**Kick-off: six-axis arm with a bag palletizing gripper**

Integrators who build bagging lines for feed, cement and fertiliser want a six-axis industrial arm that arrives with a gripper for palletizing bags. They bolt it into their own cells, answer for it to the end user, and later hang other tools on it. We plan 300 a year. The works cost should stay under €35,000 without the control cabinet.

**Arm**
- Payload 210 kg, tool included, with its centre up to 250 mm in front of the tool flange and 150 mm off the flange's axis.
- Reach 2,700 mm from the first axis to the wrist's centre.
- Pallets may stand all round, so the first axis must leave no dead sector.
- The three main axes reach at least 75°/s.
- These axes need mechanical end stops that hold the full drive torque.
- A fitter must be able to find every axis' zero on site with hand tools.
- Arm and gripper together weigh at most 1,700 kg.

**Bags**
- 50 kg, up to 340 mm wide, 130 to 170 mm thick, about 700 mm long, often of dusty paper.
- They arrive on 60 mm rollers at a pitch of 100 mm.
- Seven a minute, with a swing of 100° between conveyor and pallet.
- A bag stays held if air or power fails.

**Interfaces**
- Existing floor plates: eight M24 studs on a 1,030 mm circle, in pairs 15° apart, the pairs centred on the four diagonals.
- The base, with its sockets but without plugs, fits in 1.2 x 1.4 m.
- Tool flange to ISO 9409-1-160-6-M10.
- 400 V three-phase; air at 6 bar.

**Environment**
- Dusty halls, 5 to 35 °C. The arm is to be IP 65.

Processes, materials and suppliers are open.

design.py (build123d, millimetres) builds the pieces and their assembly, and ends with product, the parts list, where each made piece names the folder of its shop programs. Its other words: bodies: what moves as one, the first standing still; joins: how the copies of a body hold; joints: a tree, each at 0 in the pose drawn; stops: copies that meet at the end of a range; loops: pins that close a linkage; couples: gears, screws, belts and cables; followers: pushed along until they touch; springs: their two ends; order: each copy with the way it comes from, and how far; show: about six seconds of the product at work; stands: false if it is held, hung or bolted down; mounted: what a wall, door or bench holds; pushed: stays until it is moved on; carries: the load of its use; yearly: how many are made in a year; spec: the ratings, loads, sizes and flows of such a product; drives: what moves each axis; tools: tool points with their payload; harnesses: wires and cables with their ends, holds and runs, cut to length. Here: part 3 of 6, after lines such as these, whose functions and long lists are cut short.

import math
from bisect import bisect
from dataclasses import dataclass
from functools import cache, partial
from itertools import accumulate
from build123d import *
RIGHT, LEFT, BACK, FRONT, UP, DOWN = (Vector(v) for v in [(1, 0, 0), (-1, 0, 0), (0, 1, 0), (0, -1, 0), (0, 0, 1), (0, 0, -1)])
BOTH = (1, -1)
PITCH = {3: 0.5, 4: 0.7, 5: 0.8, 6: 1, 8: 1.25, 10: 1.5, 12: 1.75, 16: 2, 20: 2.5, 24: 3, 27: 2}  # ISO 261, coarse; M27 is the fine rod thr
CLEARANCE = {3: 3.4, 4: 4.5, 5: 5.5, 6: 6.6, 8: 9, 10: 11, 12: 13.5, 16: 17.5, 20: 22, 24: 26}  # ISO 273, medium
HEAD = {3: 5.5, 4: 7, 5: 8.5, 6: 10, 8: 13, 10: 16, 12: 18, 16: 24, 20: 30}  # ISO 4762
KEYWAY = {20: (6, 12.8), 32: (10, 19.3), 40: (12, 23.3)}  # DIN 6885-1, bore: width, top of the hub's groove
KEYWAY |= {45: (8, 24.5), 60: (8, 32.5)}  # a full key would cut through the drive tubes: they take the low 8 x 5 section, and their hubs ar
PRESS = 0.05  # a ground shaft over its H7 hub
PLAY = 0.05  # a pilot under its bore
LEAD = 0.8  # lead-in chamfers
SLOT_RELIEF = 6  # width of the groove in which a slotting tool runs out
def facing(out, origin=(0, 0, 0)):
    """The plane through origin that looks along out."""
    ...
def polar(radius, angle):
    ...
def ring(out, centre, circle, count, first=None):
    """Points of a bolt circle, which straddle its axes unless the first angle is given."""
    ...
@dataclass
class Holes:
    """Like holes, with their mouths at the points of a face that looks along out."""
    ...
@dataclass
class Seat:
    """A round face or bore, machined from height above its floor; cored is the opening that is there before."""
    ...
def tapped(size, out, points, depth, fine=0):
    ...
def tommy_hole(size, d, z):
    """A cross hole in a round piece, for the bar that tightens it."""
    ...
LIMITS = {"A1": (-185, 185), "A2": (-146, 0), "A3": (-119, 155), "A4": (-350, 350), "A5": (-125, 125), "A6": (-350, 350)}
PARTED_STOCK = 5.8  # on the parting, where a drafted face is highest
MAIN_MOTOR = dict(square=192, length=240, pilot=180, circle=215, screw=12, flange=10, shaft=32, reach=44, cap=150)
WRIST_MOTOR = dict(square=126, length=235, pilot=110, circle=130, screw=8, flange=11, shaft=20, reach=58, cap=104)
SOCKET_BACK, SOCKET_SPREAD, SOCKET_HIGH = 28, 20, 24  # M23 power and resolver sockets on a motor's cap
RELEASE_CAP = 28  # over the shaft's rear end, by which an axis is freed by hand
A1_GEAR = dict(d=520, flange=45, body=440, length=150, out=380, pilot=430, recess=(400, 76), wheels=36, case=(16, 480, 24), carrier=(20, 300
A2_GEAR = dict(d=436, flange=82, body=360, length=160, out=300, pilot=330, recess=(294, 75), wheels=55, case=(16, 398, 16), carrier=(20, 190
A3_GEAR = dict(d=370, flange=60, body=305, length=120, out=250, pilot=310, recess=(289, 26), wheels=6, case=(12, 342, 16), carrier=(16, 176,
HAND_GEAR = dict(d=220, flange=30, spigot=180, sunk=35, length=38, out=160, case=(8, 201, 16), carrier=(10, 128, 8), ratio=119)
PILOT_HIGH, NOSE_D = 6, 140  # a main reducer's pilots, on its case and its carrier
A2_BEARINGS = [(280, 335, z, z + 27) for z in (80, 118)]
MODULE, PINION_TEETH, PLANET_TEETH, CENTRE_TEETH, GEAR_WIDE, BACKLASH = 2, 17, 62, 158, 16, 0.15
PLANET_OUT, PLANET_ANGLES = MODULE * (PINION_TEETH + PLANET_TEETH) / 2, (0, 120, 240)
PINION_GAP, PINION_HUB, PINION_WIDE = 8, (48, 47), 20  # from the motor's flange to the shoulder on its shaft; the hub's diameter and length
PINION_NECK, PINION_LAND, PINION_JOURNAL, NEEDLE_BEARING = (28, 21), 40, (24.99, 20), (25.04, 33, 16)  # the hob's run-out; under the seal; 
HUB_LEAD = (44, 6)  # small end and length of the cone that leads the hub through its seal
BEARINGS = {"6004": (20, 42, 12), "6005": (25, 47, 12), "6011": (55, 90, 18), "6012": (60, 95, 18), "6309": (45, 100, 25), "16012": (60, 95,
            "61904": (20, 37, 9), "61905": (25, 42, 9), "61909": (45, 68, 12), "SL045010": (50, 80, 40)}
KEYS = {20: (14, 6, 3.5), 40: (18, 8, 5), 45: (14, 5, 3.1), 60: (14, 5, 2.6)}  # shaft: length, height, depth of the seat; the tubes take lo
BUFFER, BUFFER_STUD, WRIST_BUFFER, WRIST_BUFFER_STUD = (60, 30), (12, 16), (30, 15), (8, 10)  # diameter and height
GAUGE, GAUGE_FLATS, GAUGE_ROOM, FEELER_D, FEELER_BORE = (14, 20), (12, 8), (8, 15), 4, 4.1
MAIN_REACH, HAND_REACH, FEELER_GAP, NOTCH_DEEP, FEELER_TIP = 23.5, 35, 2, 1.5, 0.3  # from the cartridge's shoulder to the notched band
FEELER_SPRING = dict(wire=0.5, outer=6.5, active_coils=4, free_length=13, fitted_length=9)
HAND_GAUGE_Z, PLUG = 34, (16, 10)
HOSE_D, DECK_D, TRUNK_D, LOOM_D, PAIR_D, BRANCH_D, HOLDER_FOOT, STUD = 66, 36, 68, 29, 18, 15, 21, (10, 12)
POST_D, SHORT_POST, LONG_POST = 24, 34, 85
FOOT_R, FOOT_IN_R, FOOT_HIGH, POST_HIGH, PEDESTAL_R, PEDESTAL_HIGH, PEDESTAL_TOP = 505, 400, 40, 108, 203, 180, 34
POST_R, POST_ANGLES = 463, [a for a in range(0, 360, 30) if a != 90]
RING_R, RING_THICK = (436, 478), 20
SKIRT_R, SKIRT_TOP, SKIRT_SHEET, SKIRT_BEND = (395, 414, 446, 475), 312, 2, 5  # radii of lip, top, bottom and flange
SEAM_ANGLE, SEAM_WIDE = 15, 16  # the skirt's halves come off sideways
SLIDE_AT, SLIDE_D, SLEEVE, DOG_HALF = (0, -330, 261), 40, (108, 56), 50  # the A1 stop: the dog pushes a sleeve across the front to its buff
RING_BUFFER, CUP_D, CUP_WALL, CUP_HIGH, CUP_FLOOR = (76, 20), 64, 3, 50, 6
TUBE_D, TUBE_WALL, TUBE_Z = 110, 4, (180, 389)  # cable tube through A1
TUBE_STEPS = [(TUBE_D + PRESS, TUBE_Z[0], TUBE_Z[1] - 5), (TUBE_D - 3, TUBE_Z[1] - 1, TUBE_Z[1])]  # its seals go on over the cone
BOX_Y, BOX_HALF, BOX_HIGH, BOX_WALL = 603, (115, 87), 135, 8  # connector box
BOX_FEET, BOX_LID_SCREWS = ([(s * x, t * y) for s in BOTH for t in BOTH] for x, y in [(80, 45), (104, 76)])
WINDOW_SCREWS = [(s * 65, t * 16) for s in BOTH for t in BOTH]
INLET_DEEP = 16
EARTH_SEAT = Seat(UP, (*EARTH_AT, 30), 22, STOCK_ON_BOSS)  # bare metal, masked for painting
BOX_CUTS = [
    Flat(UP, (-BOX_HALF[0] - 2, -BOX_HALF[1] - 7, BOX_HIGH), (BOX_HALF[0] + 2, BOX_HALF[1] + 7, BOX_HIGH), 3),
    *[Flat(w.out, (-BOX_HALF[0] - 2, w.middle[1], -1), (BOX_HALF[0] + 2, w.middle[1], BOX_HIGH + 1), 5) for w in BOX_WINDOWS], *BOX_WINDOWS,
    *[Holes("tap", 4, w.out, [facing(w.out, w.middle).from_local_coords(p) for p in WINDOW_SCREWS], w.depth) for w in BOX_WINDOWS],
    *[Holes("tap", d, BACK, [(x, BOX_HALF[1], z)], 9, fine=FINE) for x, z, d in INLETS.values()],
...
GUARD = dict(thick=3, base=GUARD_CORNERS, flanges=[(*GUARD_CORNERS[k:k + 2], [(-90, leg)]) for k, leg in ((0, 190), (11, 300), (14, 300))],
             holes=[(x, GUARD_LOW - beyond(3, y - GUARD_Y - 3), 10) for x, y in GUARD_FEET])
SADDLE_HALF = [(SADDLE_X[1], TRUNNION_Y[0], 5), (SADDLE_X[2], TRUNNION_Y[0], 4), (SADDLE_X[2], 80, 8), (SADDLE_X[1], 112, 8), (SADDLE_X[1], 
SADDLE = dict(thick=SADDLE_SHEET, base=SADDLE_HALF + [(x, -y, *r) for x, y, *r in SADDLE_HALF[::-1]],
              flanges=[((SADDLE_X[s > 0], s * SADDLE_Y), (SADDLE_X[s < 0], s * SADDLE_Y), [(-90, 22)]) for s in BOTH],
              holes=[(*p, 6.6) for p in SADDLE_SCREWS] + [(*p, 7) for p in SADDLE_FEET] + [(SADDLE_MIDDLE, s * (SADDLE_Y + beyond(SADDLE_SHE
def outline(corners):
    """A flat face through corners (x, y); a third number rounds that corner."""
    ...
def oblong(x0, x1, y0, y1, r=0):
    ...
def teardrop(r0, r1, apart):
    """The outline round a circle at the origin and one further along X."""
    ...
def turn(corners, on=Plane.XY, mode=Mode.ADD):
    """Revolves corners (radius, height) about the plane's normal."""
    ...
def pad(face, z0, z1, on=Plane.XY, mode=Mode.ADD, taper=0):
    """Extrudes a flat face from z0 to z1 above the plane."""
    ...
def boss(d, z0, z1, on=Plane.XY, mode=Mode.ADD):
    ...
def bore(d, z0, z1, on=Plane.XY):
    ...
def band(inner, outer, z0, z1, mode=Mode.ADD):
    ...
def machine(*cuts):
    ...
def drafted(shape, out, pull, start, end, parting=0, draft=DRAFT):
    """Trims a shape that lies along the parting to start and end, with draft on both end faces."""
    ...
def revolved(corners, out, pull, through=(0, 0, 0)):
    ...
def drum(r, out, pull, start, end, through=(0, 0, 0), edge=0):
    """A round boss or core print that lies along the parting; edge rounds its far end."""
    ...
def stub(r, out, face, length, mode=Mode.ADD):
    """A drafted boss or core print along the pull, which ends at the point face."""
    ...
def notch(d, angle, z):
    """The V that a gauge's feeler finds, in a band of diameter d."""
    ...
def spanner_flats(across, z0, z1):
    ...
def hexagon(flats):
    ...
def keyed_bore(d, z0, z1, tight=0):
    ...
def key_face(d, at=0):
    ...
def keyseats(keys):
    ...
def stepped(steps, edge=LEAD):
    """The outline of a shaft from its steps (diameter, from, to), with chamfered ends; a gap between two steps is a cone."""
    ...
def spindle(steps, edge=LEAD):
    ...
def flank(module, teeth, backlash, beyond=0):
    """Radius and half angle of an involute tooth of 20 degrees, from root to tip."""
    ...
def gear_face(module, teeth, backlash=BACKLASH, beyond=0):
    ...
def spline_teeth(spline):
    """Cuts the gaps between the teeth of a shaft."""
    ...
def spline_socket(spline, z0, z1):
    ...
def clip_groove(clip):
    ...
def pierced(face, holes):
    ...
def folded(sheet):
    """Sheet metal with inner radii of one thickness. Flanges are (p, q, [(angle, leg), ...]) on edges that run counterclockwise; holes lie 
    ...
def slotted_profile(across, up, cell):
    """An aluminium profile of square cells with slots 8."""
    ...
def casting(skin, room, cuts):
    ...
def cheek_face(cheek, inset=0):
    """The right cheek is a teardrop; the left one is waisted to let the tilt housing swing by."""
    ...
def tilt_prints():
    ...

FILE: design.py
@cache
def tilt_skin():
    with BuildPart() as skin:
        # The raised pad on the front of the bell
        add(revolved([(0, 118), (70, 120), (89, 124), (120, 161), (120, 171), (0, 174)], DOWN, BACK))
        pad(outline([(-36, -10), (-31, -130), (31, -130), (36, -10)]), -200, -100, mode=Mode.INTERSECT)
        add(drafted(revolved(TILT_BELL, DOWN, BACK), DOWN, BACK, 20, PARTED_STOCK - A6_FACE))
        add(drafted(revolved(TILT_BARREL, RIGHT, BACK), RIGHT, BACK, TILT_LEFT - PARTED_STOCK, A5_FACE + PARTED_STOCK))
        add(drum(12, LEFT, BACK, 70, -TILT_HOLDER[0], TILT_HOLDER))
        stub(14, BACK, BACK * 3 + TILT_PORT[0].floor, 10)
        for p in BELL_SCREWS.points:
            stub(7, FRONT, p, 24)
    return skin.part


@cache
def tilt_room():
    with BuildPart() as room:
        add(revolved([(0, -36), (80, -36, 10), (97, 15, 100), (99, 60, 8), (0, 60)], RIGHT, BACK))
        turn([(0, 68), (34, 68, 6), (40, 110), (0, 110)], facing(DOWN), Mode.SUBTRACT)
        add(revolved([(0, 50), (17, 50), (17, 100), (28, 100), (32, 108), (54, 108, 6), (84, 142), (0, 142)], DOWN, BACK))
        add(tilt_prints())
    return room.part


@cache
def make_tilt_housing():
    return casting(tilt_skin(), tilt_room(), TILT_CUTS)


@cache
def belt_cover_skin():
    r, high = LEFT_CHEEK["r"], LEFT_CHEEK["cover"]
    with BuildPart() as skin:
        turn([(0, -3), (r, -3), (r - 0.5, 4, 4), (r - 14, high, 16), (0, high)])
        pad(teardrop(LEFT_CHEEK["tail"], LEFT_CHEEK["tail"], CROSS_AT), -3, 9, taper=4)
    return skin.part


def belt_cover_room():
    high = LEFT_CHEEK["cover"]
    with BuildPart() as room:
        turn([(0, high - 6), (68, high - 8, 6), (76, -3), (75, -20), (0, -20)])
    return room.part


@cache
def make_belt_cover():
    return casting(belt_cover_skin(), belt_cover_room(), LEFT_COVER_CUTS)


@cache
def converter_box_skin():
    x, y, top, wall, floor = RDC_BOX["long"] / 2, RDC_BOX["wide"] / 2, RDC_BOX["high"] + 3, RDC_BOX["wall"], RDC_BOX["floor"]
    with BuildPart() as skin:
        pad(oblong(-x, x, -y - 1, y, 9), 0, top, taper=1.5)
        with BuildPart(mode=Mode.PRIVATE) as hollow:
            pad(oblong(wall - x, x - wall, wall - y, y - wall - 3, 6), 0, top - floor, facing(DOWN, (0, 0, top)), taper=1.5)
            for p in RDC_LID_SCREWS:
                stub(6, UP, (*p, top), top, Mode.SUBTRACT)
            for p in BOARD_SCREWS:
                stub(3.6, UP, (*p, BOARD_Z), BOARD_Z, Mode.SUBTRACT)
        add(hollow.part, mode=Mode.SUBTRACT)
    return skin.part


@cache
def make_converter_box():
    return casting(converter_box_skin(), None, RDC_CUTS)


def connector_box_skin():
    x, y = BOX_HALF
    with BuildPart() as skin:
        for way, deep in ((DOWN, BOX_HIGH), (UP, BOX_CUTS[0].stock)):
            pad(oblong(-x, x, -y - 5, y + 5, 12), 0, deep, facing(way, (0, 0, BOX_HIGH)), taper=1.5)
    return skin.part


@cache
def connector_box_room():
    x, y = BOX_HALF
    with BuildPart() as room:
        for way, deep in ((DOWN, BOX_HIGH - BOX_WALL), (UP, 40)):
            pad(oblong(BOX_WALL - x, x - BOX_WALL, 7 - y, y - 7, 8), 0, deep, facing(way, (0, 0, BOX_HIGH)), taper=1.5)
            for p in BOX_LID_SCREWS:
                stub(7, -way, (*p, BOX_HIGH), deep, Mode.SUBTRACT)
        stub(10, UP, UP * 3 + EARTH_SEAT.floor, EARTH_SEAT.floor[2], Mode.SUBTRACT)
    return room.part


@cache
def make_connector_box():
    return casting(connector_box_skin(), connector_box_room(), BOX_CUTS)


# ================================================================ Sheet and plate
def plate(face, thick, *cuts):
    with BuildPart() as flat:
        extrude(face, thick, dir=UP)
        machine(*cuts)
    return flat.part


def skirt_profile(off):
    """The skirt's section, upside down as it lies on the mandrel; off is the distance from the mandrel."""
    lip, top, bottom, flange = SKIRT_R
    high = SKIRT_TOP - POST_HIGH - RING_THICK
    shift = off * math.tan(math.atan2(high, bottom - top) / 2)
    return [(lip, -off), (top + shift, -off, SKIRT_BEND + off), (bottom + shift, high - off, SKIRT_BEND + SKIRT_SHEET - off), (flange, high - off)]


@cache
def make_skirt():
    with BuildPart() as skirt:
        turn(skirt_profile(0) + skirt_profile(SKIRT_SHEET)[::-1])
        split(bisect_by=facing(BACK, (0, SEAM_WIDE / 2, 0)))
        machine(SKIRT_HOLES)
    return skirt.part


RING_HOLES = [Holes(kind, 8, UP, [(*polar(POST_R, a), RING_THICK) for a in angles], RING_THICK) for kind, angles in (("clear", POST_ANGLES), ("tap", [90]))]
DECK_HOLES = Holes("clear", 8, DOWN, ring(DOWN, (0, 0, 0), DECK_CIRCLE, 6), DECK_THICK)
DECK_CUTS = [DECK_HOLES, *(Holes("tap", size, UP, [(*p, DECK_THICK) for p in points], DECK_THICK) for size, points in ((STUD[0], DECK_HOLDERS), (8, GUARD_FEET)))]


def skirt_ring_blank():
    with BuildSketch() as blank:
        Circle(RING_R[1])
        Circle(RING_R[0], mode=Mode.SUBTRACT)
    return blank.face()


@cache
def make_skirt_ring():
    return plate(skirt_ring_blank(), RING_THICK, *RING_HOLES)


def hose_deck_blank():
    return pierced(teardrop(DECK_R, *DECK_NOSE[:2]).rotate(Axis.Z, DECK_NOSE[2]), [(0, 0, DECK_BORE)])


@cache
def make_hose_deck():
    return plate(hose_deck_blank(), DECK_THICK, *DECK_CUTS)


DOG_THICK, DOG_ROOT, DOG_TIP = 25, 268, 304  # 580 MPa in the nose's root at 190 kN
DOG_HOLES = Holes("clear", 16, DOWN, [p for p in ring(DOWN, (0, 0, 0), *A1_GEAR["case"][1:]) if p.Y > 180], DOG_THICK)


def stop_dog_blank():
    """Its nose's flanks lie flat on the sleeve at the ends of A1's range."""
    root, tip = (tuple(Vector(-DOG_HALF, -r).rotate(Axis.Z, LIMITS["A1"][1]))[:2] for r in (DOG_ROOT, DOG_TIP))
    half = [polar(210, 46), (*polar(DOG_ROOT, 46), 10), (*polar(DOG_ROOT + 2, 66), 100), (*root, 5), (*tip, 2)]
    with BuildSketch() as blank:
        add(outline(half + [(-x, y, *r) for x, y, *r in half[::-1]]))
        Circle(A1_GEAR["body"] / 2 + 1, mode=Mode.SUBTRACT)
    return blank.face()


@cache
def make_stop_dog():
    return plate(stop_dog_blank(), DOG_THICK, DOG_HOLES)


def connector_lid_blank():
    x, y = BOX_HALF
    return pierced(oblong(-x, x, -y, y, 10), [(*p, CLEARANCE[6]) for p in BOX_LID_SCREWS])


@cache
def make_connector_lid():
    return plate(connector_lid_blank(), LID_THICK)


@cache
def make_balancer_guard():
    return folded(GUARD)


@cache
def make_cylinder_saddle():
    return folded(SADDLE)


def saddle_doubler_blank():
    half = SADDLE_HALF[:-2] + [(x, BEAM_Y + 10, 4) for x, _ in SADDLE_HALF[-2:]]
    return pierced(outline(half + [(x, -y, r) for x, y, r in half[::-1]]), SADDLE["holes"])


@cache
def make_saddle_doubler():
    return plate(saddle_doubler_blank(), DOUBLER_THICK)


def converter_lid_blank():
    x, y = RDC_BOX["long"] / 2 - 1, RDC_BOX["wide"] / 2 - 1
    return pierced(oblong(-x, x, -y, y, 8), [(*p, CLEARANCE[4]) for p in RDC_LID_SCREWS])


@cache
def make_converter_lid():
    return plate(converter_lid_blank(), LID_THICK)


@cache
def make_converter_board():
    return plate(pierced(oblong(*BOARD), [(*p, BOARD_HOLE) for p in BOARD_SCREWS]), BOARD_THICK)


def rating_plate_blank():
    x, y = (size / 2 for size in RATING_SIZE)
    return oblong(-x, x, -y, y, 3)


@cache
def make_rating_plate():
    return plate(rating_plate_blank(), RATING_THICK)


def motor_sheet_blank():
    """It shuts the forearm under the motors' plates, wherever the slides stand."""
    x, y = MOTOR_PLATE[0] / 2, MOTOR_PLATE[1] / 2
    return pierced(oblong(-x, x, -y, y, 55), [(0, z, 94) for z in WRIST_MOTORS.values()] + [(*p, CLEARANCE[8]) for p in PLATE_SCREWS])


@cache
def make_motor_sheet():
    return plate(motor_sheet_blank(), MOTOR_SHEET)


def tube_retainer_blank():
    r = TUBE_RETAINER
    with BuildSketch() as blank:
        Circle(r["d"] / 2)
        SlotCenterToCenter(2 * r["screws"], r["ear"], rotation=90)
        fillet(blank.vertices().filter_by(lambda v: r["bore"] / 2 < abs(v.Y) < r["d"] / 2), 3)
    return pierced(blank.face(), [(0, 0, r["bore"]), *((*p, CLEARANCE[8]) for p in TUBE_RETAINER_SCREWS)])


@cache
def make_tube_retainer():
    return plate(tube_retainer_blank(), TUBE_RETAINER["thick"])

def motor_plate_blank():
    return pierced(oblong(-MOTOR_PLATE[0] / 2, MOTOR_PLATE[0] / 2, -MIDDLE_HALF, MIDDLE_HALF, 4), [(0, 0, MOTOR_SEAT[0].cored)])


@cache
def make_motor_plate():
    return plate(motor_plate_blank(), MOTOR_PLATE[2], *MOTOR_SEAT, PLATE_HOLES)


def motor_slide_blank():
    x, y = MOTOR_PLATE[0] / 2, MIDDLE_HALF
    return pierced(outline([(-x, -y, 4), (x, -y, 4), (x, y, 55), (-x, y, 55)]), [(0, 0, MOTOR_SEAT[0].cored)])


@cache
def make_motor_slide():
    """A lever in the gap to the middle plate tensions the belt, and four screws in slots clamp the slide."""
    inward, outward = SLIDE_TRAVEL
    with BuildPart() as slide:
        extrude(motor_slide_blank(), MOTOR_PLATE[2], dir=UP)
        with BuildSketch(), Locations([(x, y + (inward - outward) / 2) for x, y in SLIDE_SCREWS]):
            SlotCenterToCenter(inward + outward, CLEARANCE[8], rotation=90)
        extrude(amount=MOTOR_PLATE[2], mode=Mode.SUBTRACT)
        machine(*MOTOR_SEAT)
    return slide.part


@cache
def make_gear_cover():
    return plate(cheek_face(RIGHT_CHEEK), RIGHT_CHEEK["cover"], RIGHT_COVER_HOLES, COVER_PORT)


def fork_web_blank():
    y = SWING_Y + PLATE_THICK / 2
    half = [(WEB_WIDE, y, 2), (0, y, 2), (0, 106, 2), (-34, 106, 2), (-34, 20, 2), (-22, 20, 2)]
    return pierced(outline(half + [(x, -y, r) for x, y, r in half[::-1]]), [(*p[:2], WEB_HOLES.d) for p in WEB_HOLES.points])


@cache
def make_fork_web():
    return plate(fork_web_blank(), WEB_THICK)


# ================================================================ Turned pieces
def pinion_steps(reach):
    """From the teeth, whose middle lies reach from the motor's flange, to the hub on the motor's shaft. The long pinion has a land for its seal, the short one a journal."""
    teeth, hub, (neck, run_out) = PINION_WIDE / 2 - reach, -PINION_GAP - PINION_HUB[1], PINION_NECK
    toothed, socket = (MODULE * (PINION_TEETH + 2), teeth - PINION_WIDE, teeth), (PINION_HUB[0], hub, -PINION_GAP)
    if reach == LONG_REACH:
        return [toothed, (neck, teeth, teeth + run_out), (PINION_LAND, teeth + run_out, hub), socket]
    return [(PINION_JOURNAL[0], toothed[1] - PINION_JOURNAL[1], toothed[1]), toothed, (neck, teeth, hub), (HUB_LEAD[0], hub, hub), (socket[0], hub + HUB_LEAD[1], socket[2])]


SHORT_REACH = A2_MOTOR_FACE - A2_FACE + A2_GEAR["wheels"] + GEAR_WIDE / 2
LONG_REACH = A3_MOTOR_FACE - A3_FACE + A3_GEAR["wheels"] + GEAR_WIDE / 2
PINION_SOCKET, SEAL_LEAD = -MAIN_MOTOR["reach"] - 5, 1
PINION_RELIEF = (2 * KEYWAY[MAIN_MOTOR["shaft"]][1] + 1, PINION_SOCKET, PINION_SOCKET + SLOT_RELIEF)


def pinion(reach):
    steps = pinion_steps(reach)
    teeth, *rest = steps[reach == SHORT_REACH:]
    width, top = KEYWAY[MAIN_MOTOR["shaft"]]
    with BuildPart() as shaft:
        turn([(0, rest[0][1]), (rest[0][0] / 2, rest[0][1]), *stepped(rest)[2:], (0, -PINION_GAP)])
        if reach == SHORT_REACH:
            turn([(0, steps[0][1]), *stepped(steps)[:3], (0, teeth[1])])
        else:  # the seal's lead-in
            chamfer(shaft.edges().filter_by(GeomType.CIRCLE).group_by(Axis.Z)[1].sort_by(SortBy.RADIUS)[-1], SEAL_LEAD)
        pad(gear_face(MODULE, PINION_TEETH), *teeth[1:])
        machine(Seat(UP, (0, 0, PINION_SOCKET), MAIN_MOTOR["shaft"] - HUB_TIGHT, -PINION_GAP - PINION_SOCKET, 0, -PINION_GAP - PINION_SOCKET))
        bore(*PINION_RELIEF)
        pad(oblong(0, top, -width / 2, width / 2), PINION_RELIEF[2], 0, mode=Mode.SUBTRACT)
    return shaft.part


@cache
def make_input_pinion():
    return pinion(SHORT_REACH)


@cache
def make_elbow_pinion():
    return pinion(LONG_REACH)


def keyed_shaft(steps, keys):
    with BuildPart() as shaft:
        spindle(steps)
        keyseats(keys)
    return shaft.part


def splined_shaft(name, spline):
    steps, keys = SHAFTS[name]
    with BuildPart() as shaft:
        spindle(steps)
        if name in SHAFT_BORES:
            bore(SHAFT_BORES[name], steps[0][1], steps[-1][2])
        else:
            clip_groove(A6_SHAFT_CLIP)
        spline_teeth(spline)
        keyseats(keys)
    return shaft.part


@cache
def make_a4_tube():
    return splined_shaft("A4 tube", A4_SPLINE)


@cache
def make_a5_tube():
    return splined_shaft("A5 tube", A5_SPLINE)


@cache
def make_a6_tube():
    _, start, end = A6_TUBE
    with BuildPart() as tube:
        spindle([A6_TUBE])
        bore(SHAFT_BORES["A6 tube"], start, end)
        for groove in A6_RELIEFS:
            bore(*groove)
        spline_socket(A6_SPLINE, start, A6_RELIEFS[0][2])
        turn([(0, end), *bore_profile(A6_SOCKET[0], A6_RELIEFS[1][1], end), (0, A6_RELIEFS[1][1])], mode=Mode.SUBTRACT)
        keyed_bore(WRIST_MOTOR["shaft"], *A6_SOCKET[1:])
    return tube.part


@cache
def make_a5_quill():
    """It carries the A5 mitre gear in the wrist's neck, and the A6 shaft inside itself."""
    steps, keys = SHAFTS["A5 quill"]
    (front, start, floor), (rear, shoulder, mouth) = QUILL_SEATS
    with BuildPart() as quill:
        spindle(steps)
        bore(SHAFT_BORES["A5 quill"], start, A5_SPLINE.end)
        machine(Seat(DOWN, (0, 0, floor), front, floor - start, 0, floor - start), Seat(UP, (0, 0, shoulder), rear, mouth - shoulder + LEAD / 2, 0, mouth - shoulder + LEAD / 2))
        clip_groove(QUILL_CLIP)
        bore(*QUILL_RELIEF)
        spline_socket(A5_SPLINE, mouth, A5_SPLINE.end)
        keyseats(keys)
    return quill.part


@cache
def make_a6_shaft():
    return splined_shaft("A6 shaft", A6_SPLINE)


@cache
def make_a5_cross_shaft():
    return keyed_shaft(*SHAFTS["A5 cross shaft"])


@cache
def make_a5_input_shaft():
    return keyed_shaft(*SHAFTS["A5 input shaft"])


@cache
def make_a6_cross_shaft():
    return keyed_shaft(*SHAFTS["A6 cross shaft"])


@cache
def make_a6_input_shaft():
    return keyed_shaft(*SHAFTS["A6 input shaft"])


@cache
def make_pivot_shaft():
    return keyed_shaft(PIVOT_STEPS, PIVOT_KEYS)


def bore_profile(d, z0, z1):
    return [(d / 2 + LEAD, z1), (d / 2, z1 - LEAD), (d / 2, z0 + LEAD), (d / 2 + LEAD, z0)]


def bush(inner, outer, z0, z1):
    with BuildPart() as sleeve:
        turn(stepped([(outer, z0, z1)]) + bore_profile(inner, z0, z1))
    return sleeve.part


@cache
def make_bearing_spacer():
    """It passes the mitre gear's thrust from the 6309 to the A4 reducer, and carries the quill's second bearing and the seals that shut the neck's oil bath."""
    with BuildPart() as spacer:
        add(bush(*BEARING_SPACER))
        o_ring_groove(BEARINGS["6309"][1], SPACER_GROOVE)
    return spacer.part


@cache
def make_cable_tube():
    with BuildPart() as tube:
        turn(stepped(TUBE_STEPS) + bore_profile(TUBE_D - 2 * TUBE_WALL, *TUBE_Z))
    return tube.part


@cache
def make_a5_mitre_spacer():
    return make_sleeve(*MITRE_SPACER, *MITRE_SPACERS["A5 mitre spacer"])


@cache
def make_a6_mitre_spacer():
    return make_sleeve(*MITRE_SPACER, *MITRE_SPACERS["A6 mitre spacer"])


@cache
def make_a6_input_spacer():
    return make_sleeve(*MITRE_SPACER, *MITRE_SPACERS["A6 input spacer"])


@cache
def make_centring_bush():
    """It goes through the right cheek into the A5 carrier, once the hand lies between the cheeks."""
    with BuildPart() as sleeve:
        turn(stepped(CENTRING_STEPS) + bore_profile(CENTRING_BORE, CENTRING_STEPS[0][1], CENTRING_STEPS[-1][2]))
        bore(*PULLER_GROOVE)
    return sleeve.part


STOP_SLEEVE, SLIDE_STEPS = (SLIDE_D + 0.2, SLEEVE[0], -SLEEVE[1] / 2, SLEEVE[1] / 2), [(SLIDE_D - 0.1, -SLIDE_END, SLIDE_END)]
CUP_STEPS = [(RING_BUFFER[0], 0, CUP_FLOOR), (CUP_D, CUP_FLOOR, CUP_HIGH)]


@cache
def make_stop_sleeve():
    return bush(*STOP_SLEEVE)


@cache
def make_stop_rod():
    floor, z0, z1 = SLIDE_CLIP.groove
    with BuildPart() as rod:
        spindle(SLIDE_STEPS)
        for s in BOTH:
            band(floor, SLIDE_D + 1, s * z0, s * z1, Mode.SUBTRACT)
    return rod.part


@cache
def make_crush_cup():
    with BuildPart() as cup:
        spindle(CUP_STEPS, 0.3)
        bore(STOP_SLEEVE[0], 0, CUP_FLOOR)
        bore(CUP_D - 2 * CUP_WALL, CUP_FLOOR, CUP_HIGH)
    return cup.part


def cartridge_steps(side):
    c = CARTRIDGES[side]
    return [(c["d"] - 0.02, c["start"], c["end"] - CARTRIDGE_FLANGE), (c["flange"], c["end"] - CARTRIDGE_FLANGE, c["end"])]


def cartridge(side):
    c, d, wide = CARTRIDGES[side], CARTRIDGE_SEAT, BEARINGS["6004"][2]
    deep = wide + END_FLOAT
    with BuildPart() as sleeve:
        spindle(cartridge_steps(side))
        bore(CARTRIDGE_BORE, c["start"], c["end"])
        machine(Seat(DOWN, (0, 0, c["start"] + wide), d, wide, 0, wide), Seat(UP, (0, 0, c["end"] - deep), d, deep, 0, deep), CARTRIDGE_HOLES[side])
        if side == "left":  # between the oil and the belt
            o_ring_groove(c["d"], CARTRIDGE_GROOVE)
    return sleeve.part


@cache
def make_a5_cartridge():
    return cartridge("right")


@cache
def make_a6_cartridge():
    return cartridge("left")


@cache
def make_spur_gear():
    with BuildPart() as gear:
        extrude(gear_face(WRIST_MODULE, SPUR_TEETH), GEAR_WIDE, dir=UP)
        turn([(0, GEAR_WIDE), *bore_profile(20 - HUB_TIGHT, 0, GEAR_WIDE), (0, 0)], mode=Mode.SUBTRACT)
        keyed_bore(20, 0, GEAR_WIDE, HUB_TIGHT)
    return gear.part


@cache
def make_idler_gear():
    with BuildPart() as gear:
        extrude(gear_face(WRIST_MODULE, IDLER_TEETH), GEAR_WIDE, dir=UP)
        bore(CARTRIDGE_BORE, 0, GEAR_WIDE)
        machine(IDLER_SEAT)
    return gear.part


@cache
def make_idler_pin():
    with BuildPart() as pin:
        spindle(IDLER_PIN_STEPS)
        clip_groove(IDLER_CLIP)
        machine(IDLER_HOLES)
    return pin.part


@cache
def make_tool_flange():
    with BuildPart() as flange:
        spindle([(FLANGE_D, 0, FLANGE_THICK)])
        machine(*FLANGE_SEATS, *FLANGE_CUTS)
    return flange.part


ADAPTER_STEPS = [(FLANGE_RECESS[0] - PLAY, 1 - FLANGE_RECESS[1], 0), (FLANGE_D, 0, ADAPTER_HIGH)]


@cache
def make_tool_adapter():
    with BuildPart() as adapter:
        spindle(ADAPTER_STEPS)
        machine(*ADAPTER_CUTS)
    return adapter.part


def relief(size):
    """Diameter and width of a thread's relief groove."""
    return size - 1.5 * PITCH[size], 1.5 * PITCH[size]


def stud_steps(size, length):
    neck, wide = relief(size)
    return [(size, -length, -wide), (neck, -wide, 0)]


def studded(stud, d, high, *cuts):
    with BuildPart() as post:
        spindle([*stud_steps(*stud), (d, 0, high)])
        machine(*cuts)
    return post.part


POST_TAP, POST_TOMMY = 15, tommy_hole(6, POST_D, 7)
STOP_STEPS = [(STOP_SHANK[0] + PRESS, -STOP_SHANK[1], 0), (STOP_D, 0, A2_FACE - STOP_X + BUFFER[0] / 2)]
SPRING_SEAT, FEELER_CLIP = GAUGE[1] - GAUGE_ROOM[1], (3.2, 7, 0.6)  # DIN 6799: the lower clip is the feeler's stop, the upper one its spring's seat
CLIP_GROOVES = [(z, z + FEELER_CLIP[2] + 0.05) for z in (-STUD[1] - FEELER_CLIP[2] - 0.05, SPRING_SEAT + FEELER_SPRING["fitted_length"])]


@cache
def make_short_post():
    return studded(STUD, POST_D, SHORT_POST, tapped(STUD[0], UP, [(0, 0, SHORT_POST)], POST_TAP), POST_TOMMY)


@cache
def make_long_post():
    return studded(STUD, POST_D, LONG_POST, tapped(STUD[0], UP, [(0, 0, LONG_POST)], POST_TAP), POST_TOMMY)


@cache
def make_gauge_cartridge():
    with BuildPart() as sleeve:
        spindle([*stud_steps(*STUD), (GAUGE[0], 0, GAUGE[1])])
        bore(FEELER_BORE, -STUD[1], SPRING_SEAT)
        bore(GAUGE_ROOM[0], SPRING_SEAT, GAUGE[1])
        spanner_flats(GAUGE_FLATS[0], GAUGE[1] - GAUGE_FLATS[1], GAUGE[1])
    return sleeve.part


def feeler_outline(reach):
    r, tip, top = FEELER_D / 2, FEELER_GAP - reach, GAUGE[1] - 2
    return [(FEELER_TIP, tip), (r, tip + 3), (r, top - LEAD), (r - LEAD, top)]


def feeler(reach):
    corners = feeler_outline(reach)
    with BuildPart() as pin:
        turn([(0, corners[0][1]), *corners, (0, corners[-1][1])])
        for groove in CLIP_GROOVES:
            band(FEELER_CLIP[0], FEELER_D + 1, *groove, Mode.SUBTRACT)
    return pin.part


@cache
def make_main_feeler():
    return feeler(MAIN_REACH)


@cache
def make_wrist_feeler():
    return feeler(HAND_REACH)


@cache
def make_feeler_spring():
    return make_sleeve(FEELER_SPRING["outer"] - 2 * FEELER_SPRING["wire"], FEELER_SPRING["outer"], 0, FEELER_SPRING["fitted_length"])


@cache
def make_stop_pin():
    return keyed_shaft(STOP_STEPS, [])


def undercut(shoulder, way):
    """The rounded relief of a stud that carries the counterbalance's pull, with the 30 degree run-in of DIN 76."""
    d, wide, r = UNDERCUT
    turn([(d / 2, 0, r), (d / 2 + 2, 0), (d / 2 + 2, wide + 2 * math.sqrt(3)), (d / 2, wide)], facing(way, (0, 0, shoulder)), Mode.SUBTRACT)


CAP_STEPS = [(CAP_D, 0, CAP_HIGH)]


@cache
def make_balancer_cap():
    with BuildPart() as cap:
        spindle(CAP_STEPS)
        machine(Seat(UP, (0, 0, CAP_HIGH - BARREL_SUNK), BARREL_D, BARREL_SUNK, 0, BARREL_SUNK), CAP_HOLES, CAP_VENT, CAP_SCREWS, CAP_DOWELS)
    return cap.part


BARREL_LENGTH, GROOVE = BARREL_Z[1] - BARREL_Z[0], (2.4, 4)  # depth and width for a cord of 3
BARREL_GROOVES = (5, BARREL_LENGTH - 5)


def o_ring_groove(d, z):
    deep, wide = GROOVE
    turn([(d / 2 - deep, z - wide / 2), (d / 2 + 1, z - wide / 2), (d / 2 + 1, z + wide / 2), (d / 2 - deep, z + wide / 2)], mode=Mode.SUBTRACT)


BARREL_STEPS = [(BARREL_D - PLAY, 0, 14), (BARREL_D + 2, 14, BARREL_LENGTH - 14), (BARREL_D - PLAY, BARREL_LENGTH - 14, BARREL_LENGTH)]
PISTON_STEPS = [(BARREL_BORE - 0.6, 0, PISTON_LENGTH)]
PISTON_SEAL, GUIDE_RING, GUIDE_RINGS_AT = (52, 4.2), (58, 5.6), (6, PISTON_LENGTH - 6)  # floor and width of the grooves, ISO 7425-1 and ISO 10766
PISTON_GROOVES = [(d, z - wide / 2, z + wide / 2) for (d, wide), z in [(PISTON_SEAL, PISTON_LENGTH / 2), *((GUIDE_RING, z) for z in GUIDE_RINGS_AT)]]
PISTON_RECESS = Seat(UP, (0, 0, PISTON_LENGTH - UNDERCUT[1]), UNDERCUT[0] + 2 * GROOVE[0], UNDERCUT[1], 0, UNDERCUT[1])  # for the O-ring in the rod's undercut
PISTON_HOLES = Holes("drill", 6, DOWN, [(s * 20, 0, 0) for s in BOTH], 7, through=False)  # for a pin spanner
ROD_STEPS = [(ROD_STUD[0], -ROD_STUD[1], 0), (ROD_D, 0, ROD_LENGTH - ROD_FLATS[1] - ROD_LEAD), (ROD_NECK, ROD_LENGTH - ROD_FLATS[1], ROD_LENGTH), (ROD_STUD[0], ROD_LENGTH, ROD_LENGTH + ROD_STUD[1])]


@cache
def make_balancer_barrel():
    with BuildPart() as barrel:
        turn(stepped(BARREL_STEPS) + bore_profile(BARREL_BORE, 0, BARREL_LENGTH))
        for z in BARREL_GROOVES:
            o_ring_groove(BARREL_D, z)
    return barrel.part


@cache
def make_balancer_piston():
    with BuildPart() as piston:
        spindle(PISTON_STEPS)
        bore(ROD_STUD[0], 0, PISTON_LENGTH)
        for d, *ends in PISTON_GROOVES:
            band(d, BARREL_BORE, *ends, Mode.SUBTRACT)
        machine(PISTON_RECESS, PISTON_HOLES)
    return piston.part


@cache
def make_balancer_rod():
    with BuildPart() as rod:
        spindle(ROD_STEPS)
        undercut(0, DOWN)
        undercut(ROD_LENGTH, UP)
        spanner_flats(ROD_FLATS[0], ROD_LENGTH - ROD_FLATS[1], ROD_LENGTH)
    return rod.part


@cache
def make_balancer_pin():
    with BuildPart() as pin:
        spindle(PIN_STEPS)
        bore(RETAINER_HOLES.d, PIN_STEPS[0][1], PIN_STEPS[-1][2])
    return pin.part


@cache
def make_pin_retainer():
    return plate(Face(Wire.make_circle(RETAINER_D / 2)), RETAINER_HOLES.depth, RETAINER_HOLES)


# ================================================================ Milled, sawn and bent pieces
def eye_face():
    with BuildSketch() as sketch:
        Circle(EYE_R)
        add(oblong(0, EYE_LONG + 2, -24, 24))
        fillet(sketch.vertices().filter_by(lambda v: 0 < v.X < EYE_R), 15)
    return sketch.face()


def tail_eye_face():
    with BuildSketch() as sketch:
        add(teardrop(EYE_R, CAP_D / 2, EYE_LONG - 35))
        add(oblong(EYE_LONG - 35, EYE_LONG + 2, -CAP_D / 2, CAP_D / 2))
        add(oblong(EYE_LONG + 2, 2 * EYE_LONG, -CAP_D, CAP_D), mode=Mode.SUBTRACT)
    return sketch.face()


def eye(face, cuts):
    with BuildPart() as block:
        pad(face, -EYE_WIDE / 2, EYE_WIDE / 2, Plane((0, 0, 0), x_dir=UP, z_dir=RIGHT))
        machine(*cuts)
    return block.part


@cache
def make_balancer_eye():
    return eye(eye_face(), EYE_CUTS)


@cache
def make_tail_eye():
    return eye(tail_eye_face(), TAIL_EYE_CUTS)


def head_face():
    x, y = HEAD_SIZE[0] / 2, HEAD_SIZE[1] / 2
    return outline([(s * a, s * b, 8) for s in BOTH for a, b in [(x, -58), (x, 58), (22, y), (-22, y)]])


@cache
def make_balancer_head():
    return plate(head_face(), HEAD_SIZE[2], HEAD_REBATE, *HEAD_CUTS)


def mount_face():
    return oblong(-MOUNT_HALF[0], MOUNT_HALF[0], -MOUNT_HALF[1], MOUNT_HALF[1], 2)


@cache
def make_mount_plate():
    return plate(mount_face(), PLATE_THICK, *MOUNT_CUTS)


def hanger_face():
    return oblong(-HANGER_WIDE / 2, HANGER_WIDE / 2, -CELL, MOUNT_Z - BEAM_Z, 2)


@cache
def make_hanger_plate():
    return plate(hanger_face(), PLATE_THICK, *HANGER_CUTS)


def block_face():
    top = BEAM_BOTTOM - PIVOT_Z
    half = [(BLOCK_R, -BLOCK_R, 20), (BLOCK_R, top - PLATE_THICK, 4.5), (BLOCK_HALF, top - PLATE_THICK, 1), (BLOCK_HALF, top, 1)]
    return outline(half + [(-x, y, r) for x, y, r in half[::-1]])


@cache
def make_bearing_block():
    return plate(block_face(), CELL, *BLOCK_CUTS)


def trunnion_face():
    return outline([(-22, -22, 12), (22, -22, 12), (22, BEAM_TOP - TRUNNION_Z, 1), (-22, BEAM_TOP - TRUNNION_Z, 1)])


@cache
def make_trunnion_block():
    return plate(trunnion_face(), TRUNNION_THICK, *TRUNNION_CUTS)


def lever_face():
    return teardrop(31, 13, LEVER_LENGTH)


@cache
def make_fork_lever():
    with BuildPart() as lever:
        extrude(lever_face(), LEVER_THICK, dir=UP)
        machine(*LEVER_CUTS)
        keyed_bore(40, 0, LEVER_THICK)
    return lever.part


def swing_face():
    with BuildSketch() as sketch:
        Circle(SWING_HUB_R)
        add(outline(SWING_OUTLINE))
        fillet(sketch.vertices().sort_by_distance(SWING_OUTLINE[1])[0], 9)
    return sketch.face()


@cache
def make_swing_plate():
    return plate(swing_face(), PLATE_THICK, *SWING_CUTS)


@cache
def make_tine_rack():
    with BuildPart() as rack:
        Box(RACK_SIDE, RACK_LENGTH, RACK_SIDE)
        machine(RACK_HOLES)
    return rack.part


@cache
def make_tine():
    with BuildPart() as tine:
        with BuildLine(Plane.XZ):
            FilletPolyline((TINE_OUT, TINE_ROOT), (TINE_OUT, TINE_HEEL), (TINE_TIP, TINE_HEEL), radius=TINE_BEND)
        with BuildSketch(Plane((TINE_OUT, 0, TINE_ROOT))):
            Circle(TINE_D / 2)
        sweep()
        chamfer(tine.faces().filter_by(GeomType.PLANE).edges(), TINE_CHAMFER)
    return tine.part


def profile_length(face, length, *cuts):
    with BuildPart() as bar:
        pad(face, -length / 2, length / 2)
        machine(*cuts)
    return bar.part


@cache
def make_cross_beam():
    return profile_length(slotted_profile(1, 2, CELL), BEAM_LENGTH)


@cache
def make_bar_carrier():
    return profile_length(slotted_profile(1, 1, CARRIER_SIDE), CARRIER_LENGTH, CARRIER_HOLES)


@cache
def make_press_bar():
    return profile_length(slotted_profile(2, 2, CELL), BAR_LENGTH, BAR_HOLES)


# ================================================================ Bought units
def cut_square(side, across):
    """A square whose corners are cut off to the width across."""
    a, b = side / 2, across / math.sqrt(2) - side / 2
    return outline([(c * x - s * y, s * x + c * y, 3) for c, s in [(1, 0), (0, 1), (-1, 0), (0, -1)] for x, y in [(a, -b), (a, b)]])


def motor_rooms(m):
    """Bore, outside, from and to of the stator, the brake and the resolver."""
    side, length = m["square"], m["length"]
    return {"stator": (0.46 * side, 0.8 * side, 24, 0.56 * length), "brake": (m["shaft"] + 0.2, 0.66 * side, 0.6 * length, 0.73 * length), "resolver": (m["shaft"] + 0.2, 52, length - 34, length - 12)}


def motor_sockets(m):
    return [Vector(m["cap"] / 2 + SOCKET_HIGH, s * SOCKET_SPREAD, m["length"] - SOCKET_BACK) for s in BOTH]

def make_motor_case(m):
    side, length, waist = m["square"], m["length"], m["circle"] - HEAD[m["screw"]] - 4
    with BuildPart() as case:
        pad(cut_square(side, m["circle"] + 28), 0, m["flange"])
        pad(cut_square(side, waist), m["flange"], 0.14 * length)
        pad(cut_square(side - 5, waist - 3), 0.14 * length, 0.58 * length)
        pad(cut_square(side, waist), 0.58 * length, 0.76 * length)
        pad(cut_square(m["cap"], 1.12 * m["cap"]), 0.76 * length, length)
        boss(36, length, length + 12)
        turn([(0, length), (14, length), (13, length + RELEASE_CAP, 3), (0, length + RELEASE_CAP)])
        boss(m["pilot"] - PLAY, -4, 0)
        for mouth in motor_sockets(m):
            boss(23, -SOCKET_HIGH - 2, 0, facing(RIGHT, mouth))
            pad(oblong(-14, 14, -14, 14, 3), -SOCKET_HIGH - 2, 5 - SOCKET_HIGH, facing(RIGHT, mouth))
        bore(m["shaft"] + 6.1, -4, 24)
        bore(m["shaft"] + 0.1, 0, length - 8)
        for _, d, z0, z1 in motor_rooms(m).values():
            bore(d, z0, z1)
        machine(motor_holes(m))
    return case.part


def motor_holes(m):
    return Holes("clear", m["screw"], UP, ring(UP, (0, 0, m["flange"]), m["circle"], 4), m["flange"])


def make_motor_rotor(m):
    (d, _, z0, z1), (width, top) = motor_rooms(m)["stator"], KEYWAY[m["shaft"]]
    with BuildPart() as rotor:
        spindle([(m["shaft"] + 0.012, -m["reach"], -PINION_GAP), (m["shaft"] + 6, -PINION_GAP, z0 + 0.1), (d - 1.5, z0 + 0.1, z1 - 0.1), (m["shaft"], z1 - 0.1, m["length"] - 10)])
        pad(oblong(0, top - 0.3, -width / 2, width / 2), 3 - m["reach"], -PINION_GAP - 3)
    return rotor.part


def make_sleeve(inner, outer, z0, z1):
    with BuildPart() as sleeve:
        band(inner, outer, z0, z1)
    return sleeve.part


def case_holes(g):
    size, circle, count = g["case"]
    return Holes("clear", size, UP, ring(UP, (0, 0, g["flange"]), circle, count), g["flange"], sunk={45: 0, 82: 17, 60: 13, 30: 8}[g["flange"]])


def carrier_holes(g):
    size, circle, count = g["carrier"]
    return tapped(size, UP, ring(UP, (0, 0, g["length"]), circle, count), 1.5 * size + 5)


def main_bearings(g):
    return A2_BEARINGS if g is A2_GEAR else [(g["out"] - 16, g["out"] + 24, z, z + 22) for z in (g["recess"][1] + 8, g["length"] - 38)]


def dowel(d, circle, z, way):
    turn([(0, -1), (d / 2, -1), (d / 2, d - 1), (d / 2 - 1, d), (0, d)], facing(way, (circle / 2, 0, z)))


def face_groove(d, z, way=1):
    deep, wide = GROOVE
    band(d + 3 - wide, d + 3 + wide, z - way, z + way * deep, Mode.SUBTRACT)


NEEDLE_SEAT = Pos(A1_MOTOR_AT[0], -A1_MOTOR_AT[1], A1_GEAR["wheels"] + 22)  # the A1 pinion meshes on one side only, so its end is carried


def make_reducer_case(g, zero):
    """Its mounting face is at zero, and its output looks along Z."""
    wide, deep = g["recess"]
    with BuildPart() as case:
        spindle([(g["pilot"] - PLAY, -PILOT_HIGH, 0), (g["d"], 0, g["flange"]), (g["body"], g["flange"], g["length"] - 10)])
        bore(wide, -PILOT_HIGH, deep)
        bore(g["out"] + 0.4, deep, g["length"])
        if g is A1_GEAR:
            band(160.1, wide, g["wheels"] + 22, g["wheels"] + 30)
            boss(NEEDLE_BEARING[1] + 13, 0, NEEDLE_BEARING[2], Plane(NEEDLE_SEAT))
            bore(NEEDLE_BEARING[1], 0, NEEDLE_BEARING[2], Plane(NEEDLE_SEAT))
        if g is A2_GEAR:  # the input cover, which holds the hub seal
            band(62, wide, -PILOT_HIGH, 2)
            band(52, wide, 2, 5)
        for room in main_bearings(g):
            band(*room, Mode.SUBTRACT)
        face_groove(g["pilot"] + 5, 0)
        dowel(12, g["case"][1], 0, DOWN)
        machine(case_holes(g))
        notch(g["body"], *zero)
        # Magnetic oil plugs; A1 drains at its foot, and is filled through the column
        for angle, d, z in [(-60, g["body"], g["length"] - 21)] if g is A1_GEAR else [(a, g["d"], g["flange"] / 2) for a in (0, -45)]:
            pad(hexagon(19), d / 2 - 2, d / 2 + 3, facing(Vector(*polar(1, angle)), (0, 0, z)))
    return case.part


def make_reducer_carrier(g):
    deep = g["recess"][1]
    with BuildPart() as carrier:
        spindle([(g["out"], deep + 0.2, g["length"]), (NOSE_D - PLAY, g["length"], g["length"] + 8)])
        for inner, outer, z0, z1 in main_bearings(g):
            band(inner - 0.2, outer, z0 - 0.05, z1 + 0.05, Mode.SUBTRACT)
        if g is A1_GEAR:
            bore(TUBE_D, 0, g["length"])
            bore(TUBE_D - 2 * TUBE_WALL, 0, g["length"] + 8)
        else:
            bore(PINION_JOURNAL[0] + 7, deep, deep + 22)
            for angle in PLANET_ANGLES:
                crank = facing(UP, (*polar(PLANET_OUT, angle), g["wheels"]))
                bore(30.1, 0, 30, crank)
                bore(44.1, 29.95, 54.05, crank)
        dowel(12, g["carrier"][1], g["length"], UP)
        machine(carrier_holes(g))
    return carrier.part


def make_crank_gear():
    with BuildPart() as gear:
        extrude(gear_face(MODULE, PLANET_TEETH), GEAR_WIDE, dir=UP)
        boss(30, GEAR_WIDE, 30)
        boss(44, 30, 54)
    return gear.part


def make_centre_gear():
    with BuildPart() as gear:
        extrude(gear_face(MODULE, CENTRE_TEETH), GEAR_WIDE, dir=UP)
        boss(176, GEAR_WIDE, 36)
        band(160, 180, 21.95, 30.05, Mode.SUBTRACT)
        bore(TUBE_D + 14, 0, 36)
    return gear.part


def hand_cover(axis):
    """Where the carrier begins: A5 and A6 are shut by a cover on the side away from their output."""
    return (0 if axis == "A4" else 4) - HAND_GEAR["sunk"]


HAND_GAUGE = Holes("tap", STUD[0], FRONT, [(0, -HAND_GEAR["out"] / 2 - HAND_REACH, HAND_GAUGE_Z)], STUD[1] + 2.5)


def make_hand_case(axis):
    g = HAND_GEAR
    with BuildPart() as case:
        spindle([(g["spigot"] - PLAY, -g["sunk"], 0), (g["d"], 0, g["flange"])], 1.5)
        bore(g["out"] + 0.2, hand_cover(axis) - 0.2, g["flange"])
        bore(40.2, -g["sunk"], 0)
        bore(g["out"] + 16.2, 5.95, 24.05)
        face_groove(g["spigot"] + 3, 0)
        with PolarLocations(g["d"] / 2, g["case"][2]):
            Box(11, 17, 22, mode=Mode.SUBTRACT)
        if axis == "A6":  # its screws' pockets are open to the rim
            holes = case_holes(g)
            with Locations((0, 0, g["flange"])), PolarLocations(g["d"] / 2, g["case"][2], 180 / g["case"][2]):
                Box(g["d"] - g["case"][1], holes.sunk_d - 1, 2 * holes.sunk, mode=Mode.SUBTRACT)
        dowel(8, g["case"][1], 0, DOWN)
        lug = HAND_GAUGE.points[0][1]
        pad(oblong(-10, 10, lug, lug + STUD[1]), 11, HAND_GAUGE_Z + GAUGE[0] / 2)
        machine(case_holes(g), HAND_GAUGE)
    return case.part


A4_CARRIER_HOLES = Holes("clear", 10, DOWN, ring(DOWN, (0, 0, -HAND_GEAR["sunk"]), *HAND_GEAR["carrier"][1:]), HAND_GEAR["sunk"] + HAND_GEAR["length"], sunk=11)


def make_hand_carrier(axis):
    g, d = HAND_GEAR, 80 if axis == "A4" else 40
    nose = {"A4": [(100 - PLAY, g["length"], g["length"] + 5)], "A5": [], "A6": [(60 - PLAY, g["length"], g["length"] + 3.5)]}[axis]
    with BuildPart() as carrier:
        spindle([(g["out"], hand_cover(axis), 6), (g["out"] + 16, 6, 24), (g["out"], 24, g["length"]), *nose])
        bore(d + 0.1, -g["sunk"], 30.05)
        bore(d + 12.1, -20.05, 10.05)
        if axis != "A6":
            bore(d - 12, 0, 50)
        if nose:
            dowel(8, g["carrier"][1], g["length"], UP)
        else:
            machine(Seat(UP, (0, 0, g["length"] - CENTRING_DEEP), CENTRING_D, CENTRING_DEEP, 0, CENTRING_DEEP),
                    Holes("ream", A5_DOWELS.size, UP, ring(UP, (0, 0, g["length"]), g["carrier"][1], 4), 13, through=False))
            face_groove(CARRIER_O_RING, g["length"], -1)
        notch(g["out"], 180 if axis == "A5" else 270, HAND_GAUGE_Z)
        machine(A4_CARRIER_HOLES if axis == "A4" else carrier_holes(g))
    return carrier.part


def make_eccentric(axis):
    """A5's and A6's bores are blind, so that no oil passes along their keyways."""
    d, start, end = 80 if axis == "A4" else 40, -HAND_GEAR["sunk"], 30
    with BuildPart() as sleeve:
        spindle([(d, start, -20), (d + 12, -20, 10), (d, 10, end)])
        if axis == "A4":
            spline_socket(A4_SPLINE, start, end)
        else:
            keyed_bore(20, *{"A5": (-12, end), "A6": (start, 16)}[axis], HUB_TIGHT)
    return sleeve.part


def make_mitre_gear(gear, shaft):
    """Its apex is at the origin, and its hub looks along Z."""
    teeth, m = gear["teeth"], WRIST_MODULE
    cone = m * teeth / math.sqrt(2)
    toe = 1 - gear["face"] / cone
    tip, root = [((cone + h) / math.sqrt(2), (cone - h) / math.sqrt(2)) for h in (m, -1.7 * m)]
    gap = [polar(r, 180 / (teeth * math.sqrt(2)) - a) for r, a in flank(m, teeth * math.sqrt(2), 0.25, 0.3)]
    gap = [gap[0], gap[-3], gap[-2], gap[-1]]
    heel = [Vector(h, s * y * math.sqrt(2), 2 * cone - h) / math.sqrt(2) for s in BOTH for h, y in gap[::s]]
    cutter = Solid.make_loft([Wire.make_polygon([p * k for p in heel]) for k in (toe - 0.05, 1.05)], ruled=True)
    with BuildPart() as wheel:
        turn([(0, root[1] * toe), (root[0] * toe, root[1] * toe), (tip[0] * toe, tip[1] * toe), tip, root, (gear["hub"] / 2, root[1]), (gear["hub"] / 2, gear["back"]), (0, gear["back"])])
        add([cutter.rotate(Axis.Z, 360 * (k + 0.5) / teeth) for k in range(teeth)], mode=Mode.SUBTRACT)
        keyed_bore(shaft, 0, gear["back"], HUB_TIGHT)
    return wheel.part


def pulley_d(teeth):
    return teeth * BELT_PITCH / math.pi - 1.37  # HTD 8M


def toothed_wheel(teeth):
    """One wheel of each belt has flanges, which guide it."""
    d = pulley_d(teeth)
    with BuildPart(mode=Mode.PRIVATE) as wheel:
        with BuildSketch():
            Circle(d / 2)
            with PolarLocations(d / 2 - 0.9, teeth):
                Circle(2.6, mode=Mode.SUBTRACT)
        extrude(amount=PULLEY_WIDE)
        if teeth in (SHAFT_TEETH, TENSIONER_TEETH):
            for z in (0, PULLEY_WIDE - 0.8):
                boss(d + 6, z, z + 0.8)
    return wheel.part


def make_pulley(teeth, shaft, hub, bearing=None):
    with BuildPart() as pulley:
        add(toothed_wheel(teeth))
        boss(hub[0], -hub[1], 0)
        keyed_bore(shaft, -hub[1], PULLEY_WIDE, HUB_TIGHT)
        if bearing:
            bore(bearing[1] + RING_PLAY, PULLEY_CLIP.z - bearing[2], PULLEY_WIDE)
            clip_groove(PULLEY_CLIP)
    return pulley.part


def make_tensioner():
    """Turned about its screw, it lifts the cheek belt's upper strand by up to 9."""
    middle = Pos(0, TENSIONER_AT[2] - (pulley_d(CHEEK_TEETH) - pulley_d(TENSIONER_TEETH)) / 2)
    with BuildPart() as tensioner:
        add(toothed_wheel(TENSIONER_TEETH).moved(middle * Pos(0, 0, TENSIONER_HIGH - PULLEY_WIDE)))
        boss(24, 0, TENSIONER_HIGH, Plane(middle))
        bore(8.4, 0, TENSIONER_HIGH)
    return tensioner.part


def make_belt(teeth, other, apart):
    r0, r1 = pulley_d(teeth) / 2, pulley_d(other) / 2
    with BuildPart() as belt:
        pad(teardrop(r0 + 2.6, r1 + 2.6, apart), 1, PULLEY_WIDE - 1)
        pad(teardrop(r0, r1, apart), 0, PULLEY_WIDE, mode=Mode.SUBTRACT)
    return belt.part


def make_bearing_ring(name, outer):
    d, outside, wide = BEARINGS[name]
    split, race = d + 0.32 * (outside - d), d + 0.16 * (outside - d)
    with BuildPart() as piece:
        if outer:
            band(split + 0.1, outside, 0, wide)
            band(race + 0.1, outside - 1, wide / 3 + 0.03, 2 * wide / 3 - 0.03)
        else:
            band(d, split, 0, wide)
            band(race, outside, wide / 3, 2 * wide / 3, Mode.SUBTRACT)
    return piece.part


def make_key(d):
    with BuildPart() as key:
        pad(key_face(d), d / 2 - KEYS[d][2], d / 2 - KEYS[d][2] + KEYS[d][1], Plane.YZ)
    return key.part


@cache
def make_screw(standard, size, length):
    with BuildPart() as screw:
        turn([(0, -length), (size / 2 - 0.6, -length), (size / 2, 0.6 - length), (size / 2, 0), (0, 0)])
        if standard == "ISO4762":
            turn([(0, 0), (HEAD[size] / 2, 0), (HEAD[size] / 2, 0.9 * size), (HEAD[size] / 2 - 0.1 * size, size), (0, size)])
            pad(hexagon(0.8 * size), 0.45 * size, size, mode=Mode.SUBTRACT)
        if standard == "ISO7380":
            turn([(0, 0), (0.875 * size, 0), (0.875 * size, 0.1 * size), (0.7 * size, 0.38 * size), (0.4 * size, 0.55 * size), (0, 0.55 * size)])
            pad(hexagon(0.62 * size), 0.15 * size, size, mode=Mode.SUBTRACT)
        if standard == "ISO10642":
            turn([(0, -0.62 * size), (size / 2, -0.62 * size), (1.12 * size, 0), (0, 0)])
            pad(hexagon(0.6 * size), -0.44 * size, 0, mode=Mode.SUBTRACT)
        if standard == "ISO4017":
            pad(hexagon(1.5 * size), 0, 0.625 * size)
    return screw.part


def make_nut(size, flats, high):
    with BuildPart() as nut:
        pad(hexagon(flats), 0, high)
        bore(size, 0, high)
    return nut.part


def make_o_ring(d):
    with BuildPart() as o_ring:
        Torus(d / 2 + 1.5, 1.5)
    return o_ring.part


def make_v_ring():
    """Its body is stretched onto the cable tube, and its lip bears on the face at zero."""
    r = TUBE_D / 2 - 1.2
    with BuildPart() as v_ring:
        turn([(r, 3), (r + 7.4, 0), (r + 8.2, 0), (r + 8.2, 1), (r + 3.4, 3.6), (r + 8.2, 3.6), (r + 5.5, 10.5), (r, 10.5)])
    return v_ring.part


def make_circlip(clip):
    out = math.copysign(1, clip.d - clip.floor)
    (inner, outer), eye = sorted([clip.floor / 2, clip.floor / 2 + out * clip.wide]), clip.floor / 2 + 0.55 * out * clip.lug
    with BuildPart() as circlip:
        with BuildSketch(Plane.XY.offset(clip.z + 0.05)):
            Circle(outer)
            Circle(inner, mode=Mode.SUBTRACT)
            if clip.lug:
                with Locations([polar(eye, s * math.degrees((1.2 + clip.lug / 2) / eye)) for s in BOTH]):
                    Circle(0.45 * clip.lug)
                    Circle(0.2 * clip.lug, mode=Mode.SUBTRACT)
            Rectangle(clip.d, 2, align=(Align.MIN, Align.CENTER), mode=Mode.SUBTRACT)
        extrude(amount=clip.thick)
    return circlip.part


def make_pull_dowel(d, length):
    with BuildPart() as pin:
        spindle([(d + 0.012, 0, length)])  # m6
        machine(tapped(6, UP, [(0, 0, length)], 12))
    return pin.part


def make_holder(d, stud):
    """A split clamp for hose or cable, along X, on a stud."""
    wall, wide, middle = 5 + d / 9, 14 + d / 3, d / 2 + HOLDER_FOOT
    with BuildPart() as holder:
        boss(stud[0], -stud[1], 0)
        pad(hexagon(19), 0, HOLDER_FOOT)
        turn([(0, -wide / 2), (d / 2 + wall, -wide / 2, 3), (d / 2 + wall, wide / 2, 3), (0, wide / 2)], facing(RIGHT, (0, 0, middle)))
        pad(oblong(-8, 8, -d / 2 - wall - 10, d / 2 + wall + 10, 4), middle - 7, middle + 7)
        for s in BOTH:
            boss(8.5, 7, 12, facing(UP, (0, s * (d / 2 + wall + 4), middle)))
        bore(d, -wide, wide, facing(RIGHT, (0, 0, middle)))
    return holder.part


def make_inlet(d):
    """A bulkhead socket or hose union; its sealing collar bears on the wall at zero."""
    with BuildPart() as inlet:
        spindle([(d, -INLET_DEEP, 0), (d + 9, 0, 4), (d - 2, 4, 24)])
        bore(d - 6, 8, 24)
    return inlet.part


WINDOW_HOLES = Holes("clear", 4, UP, [(*p, 5) for p in WINDOW_SCREWS], 5)
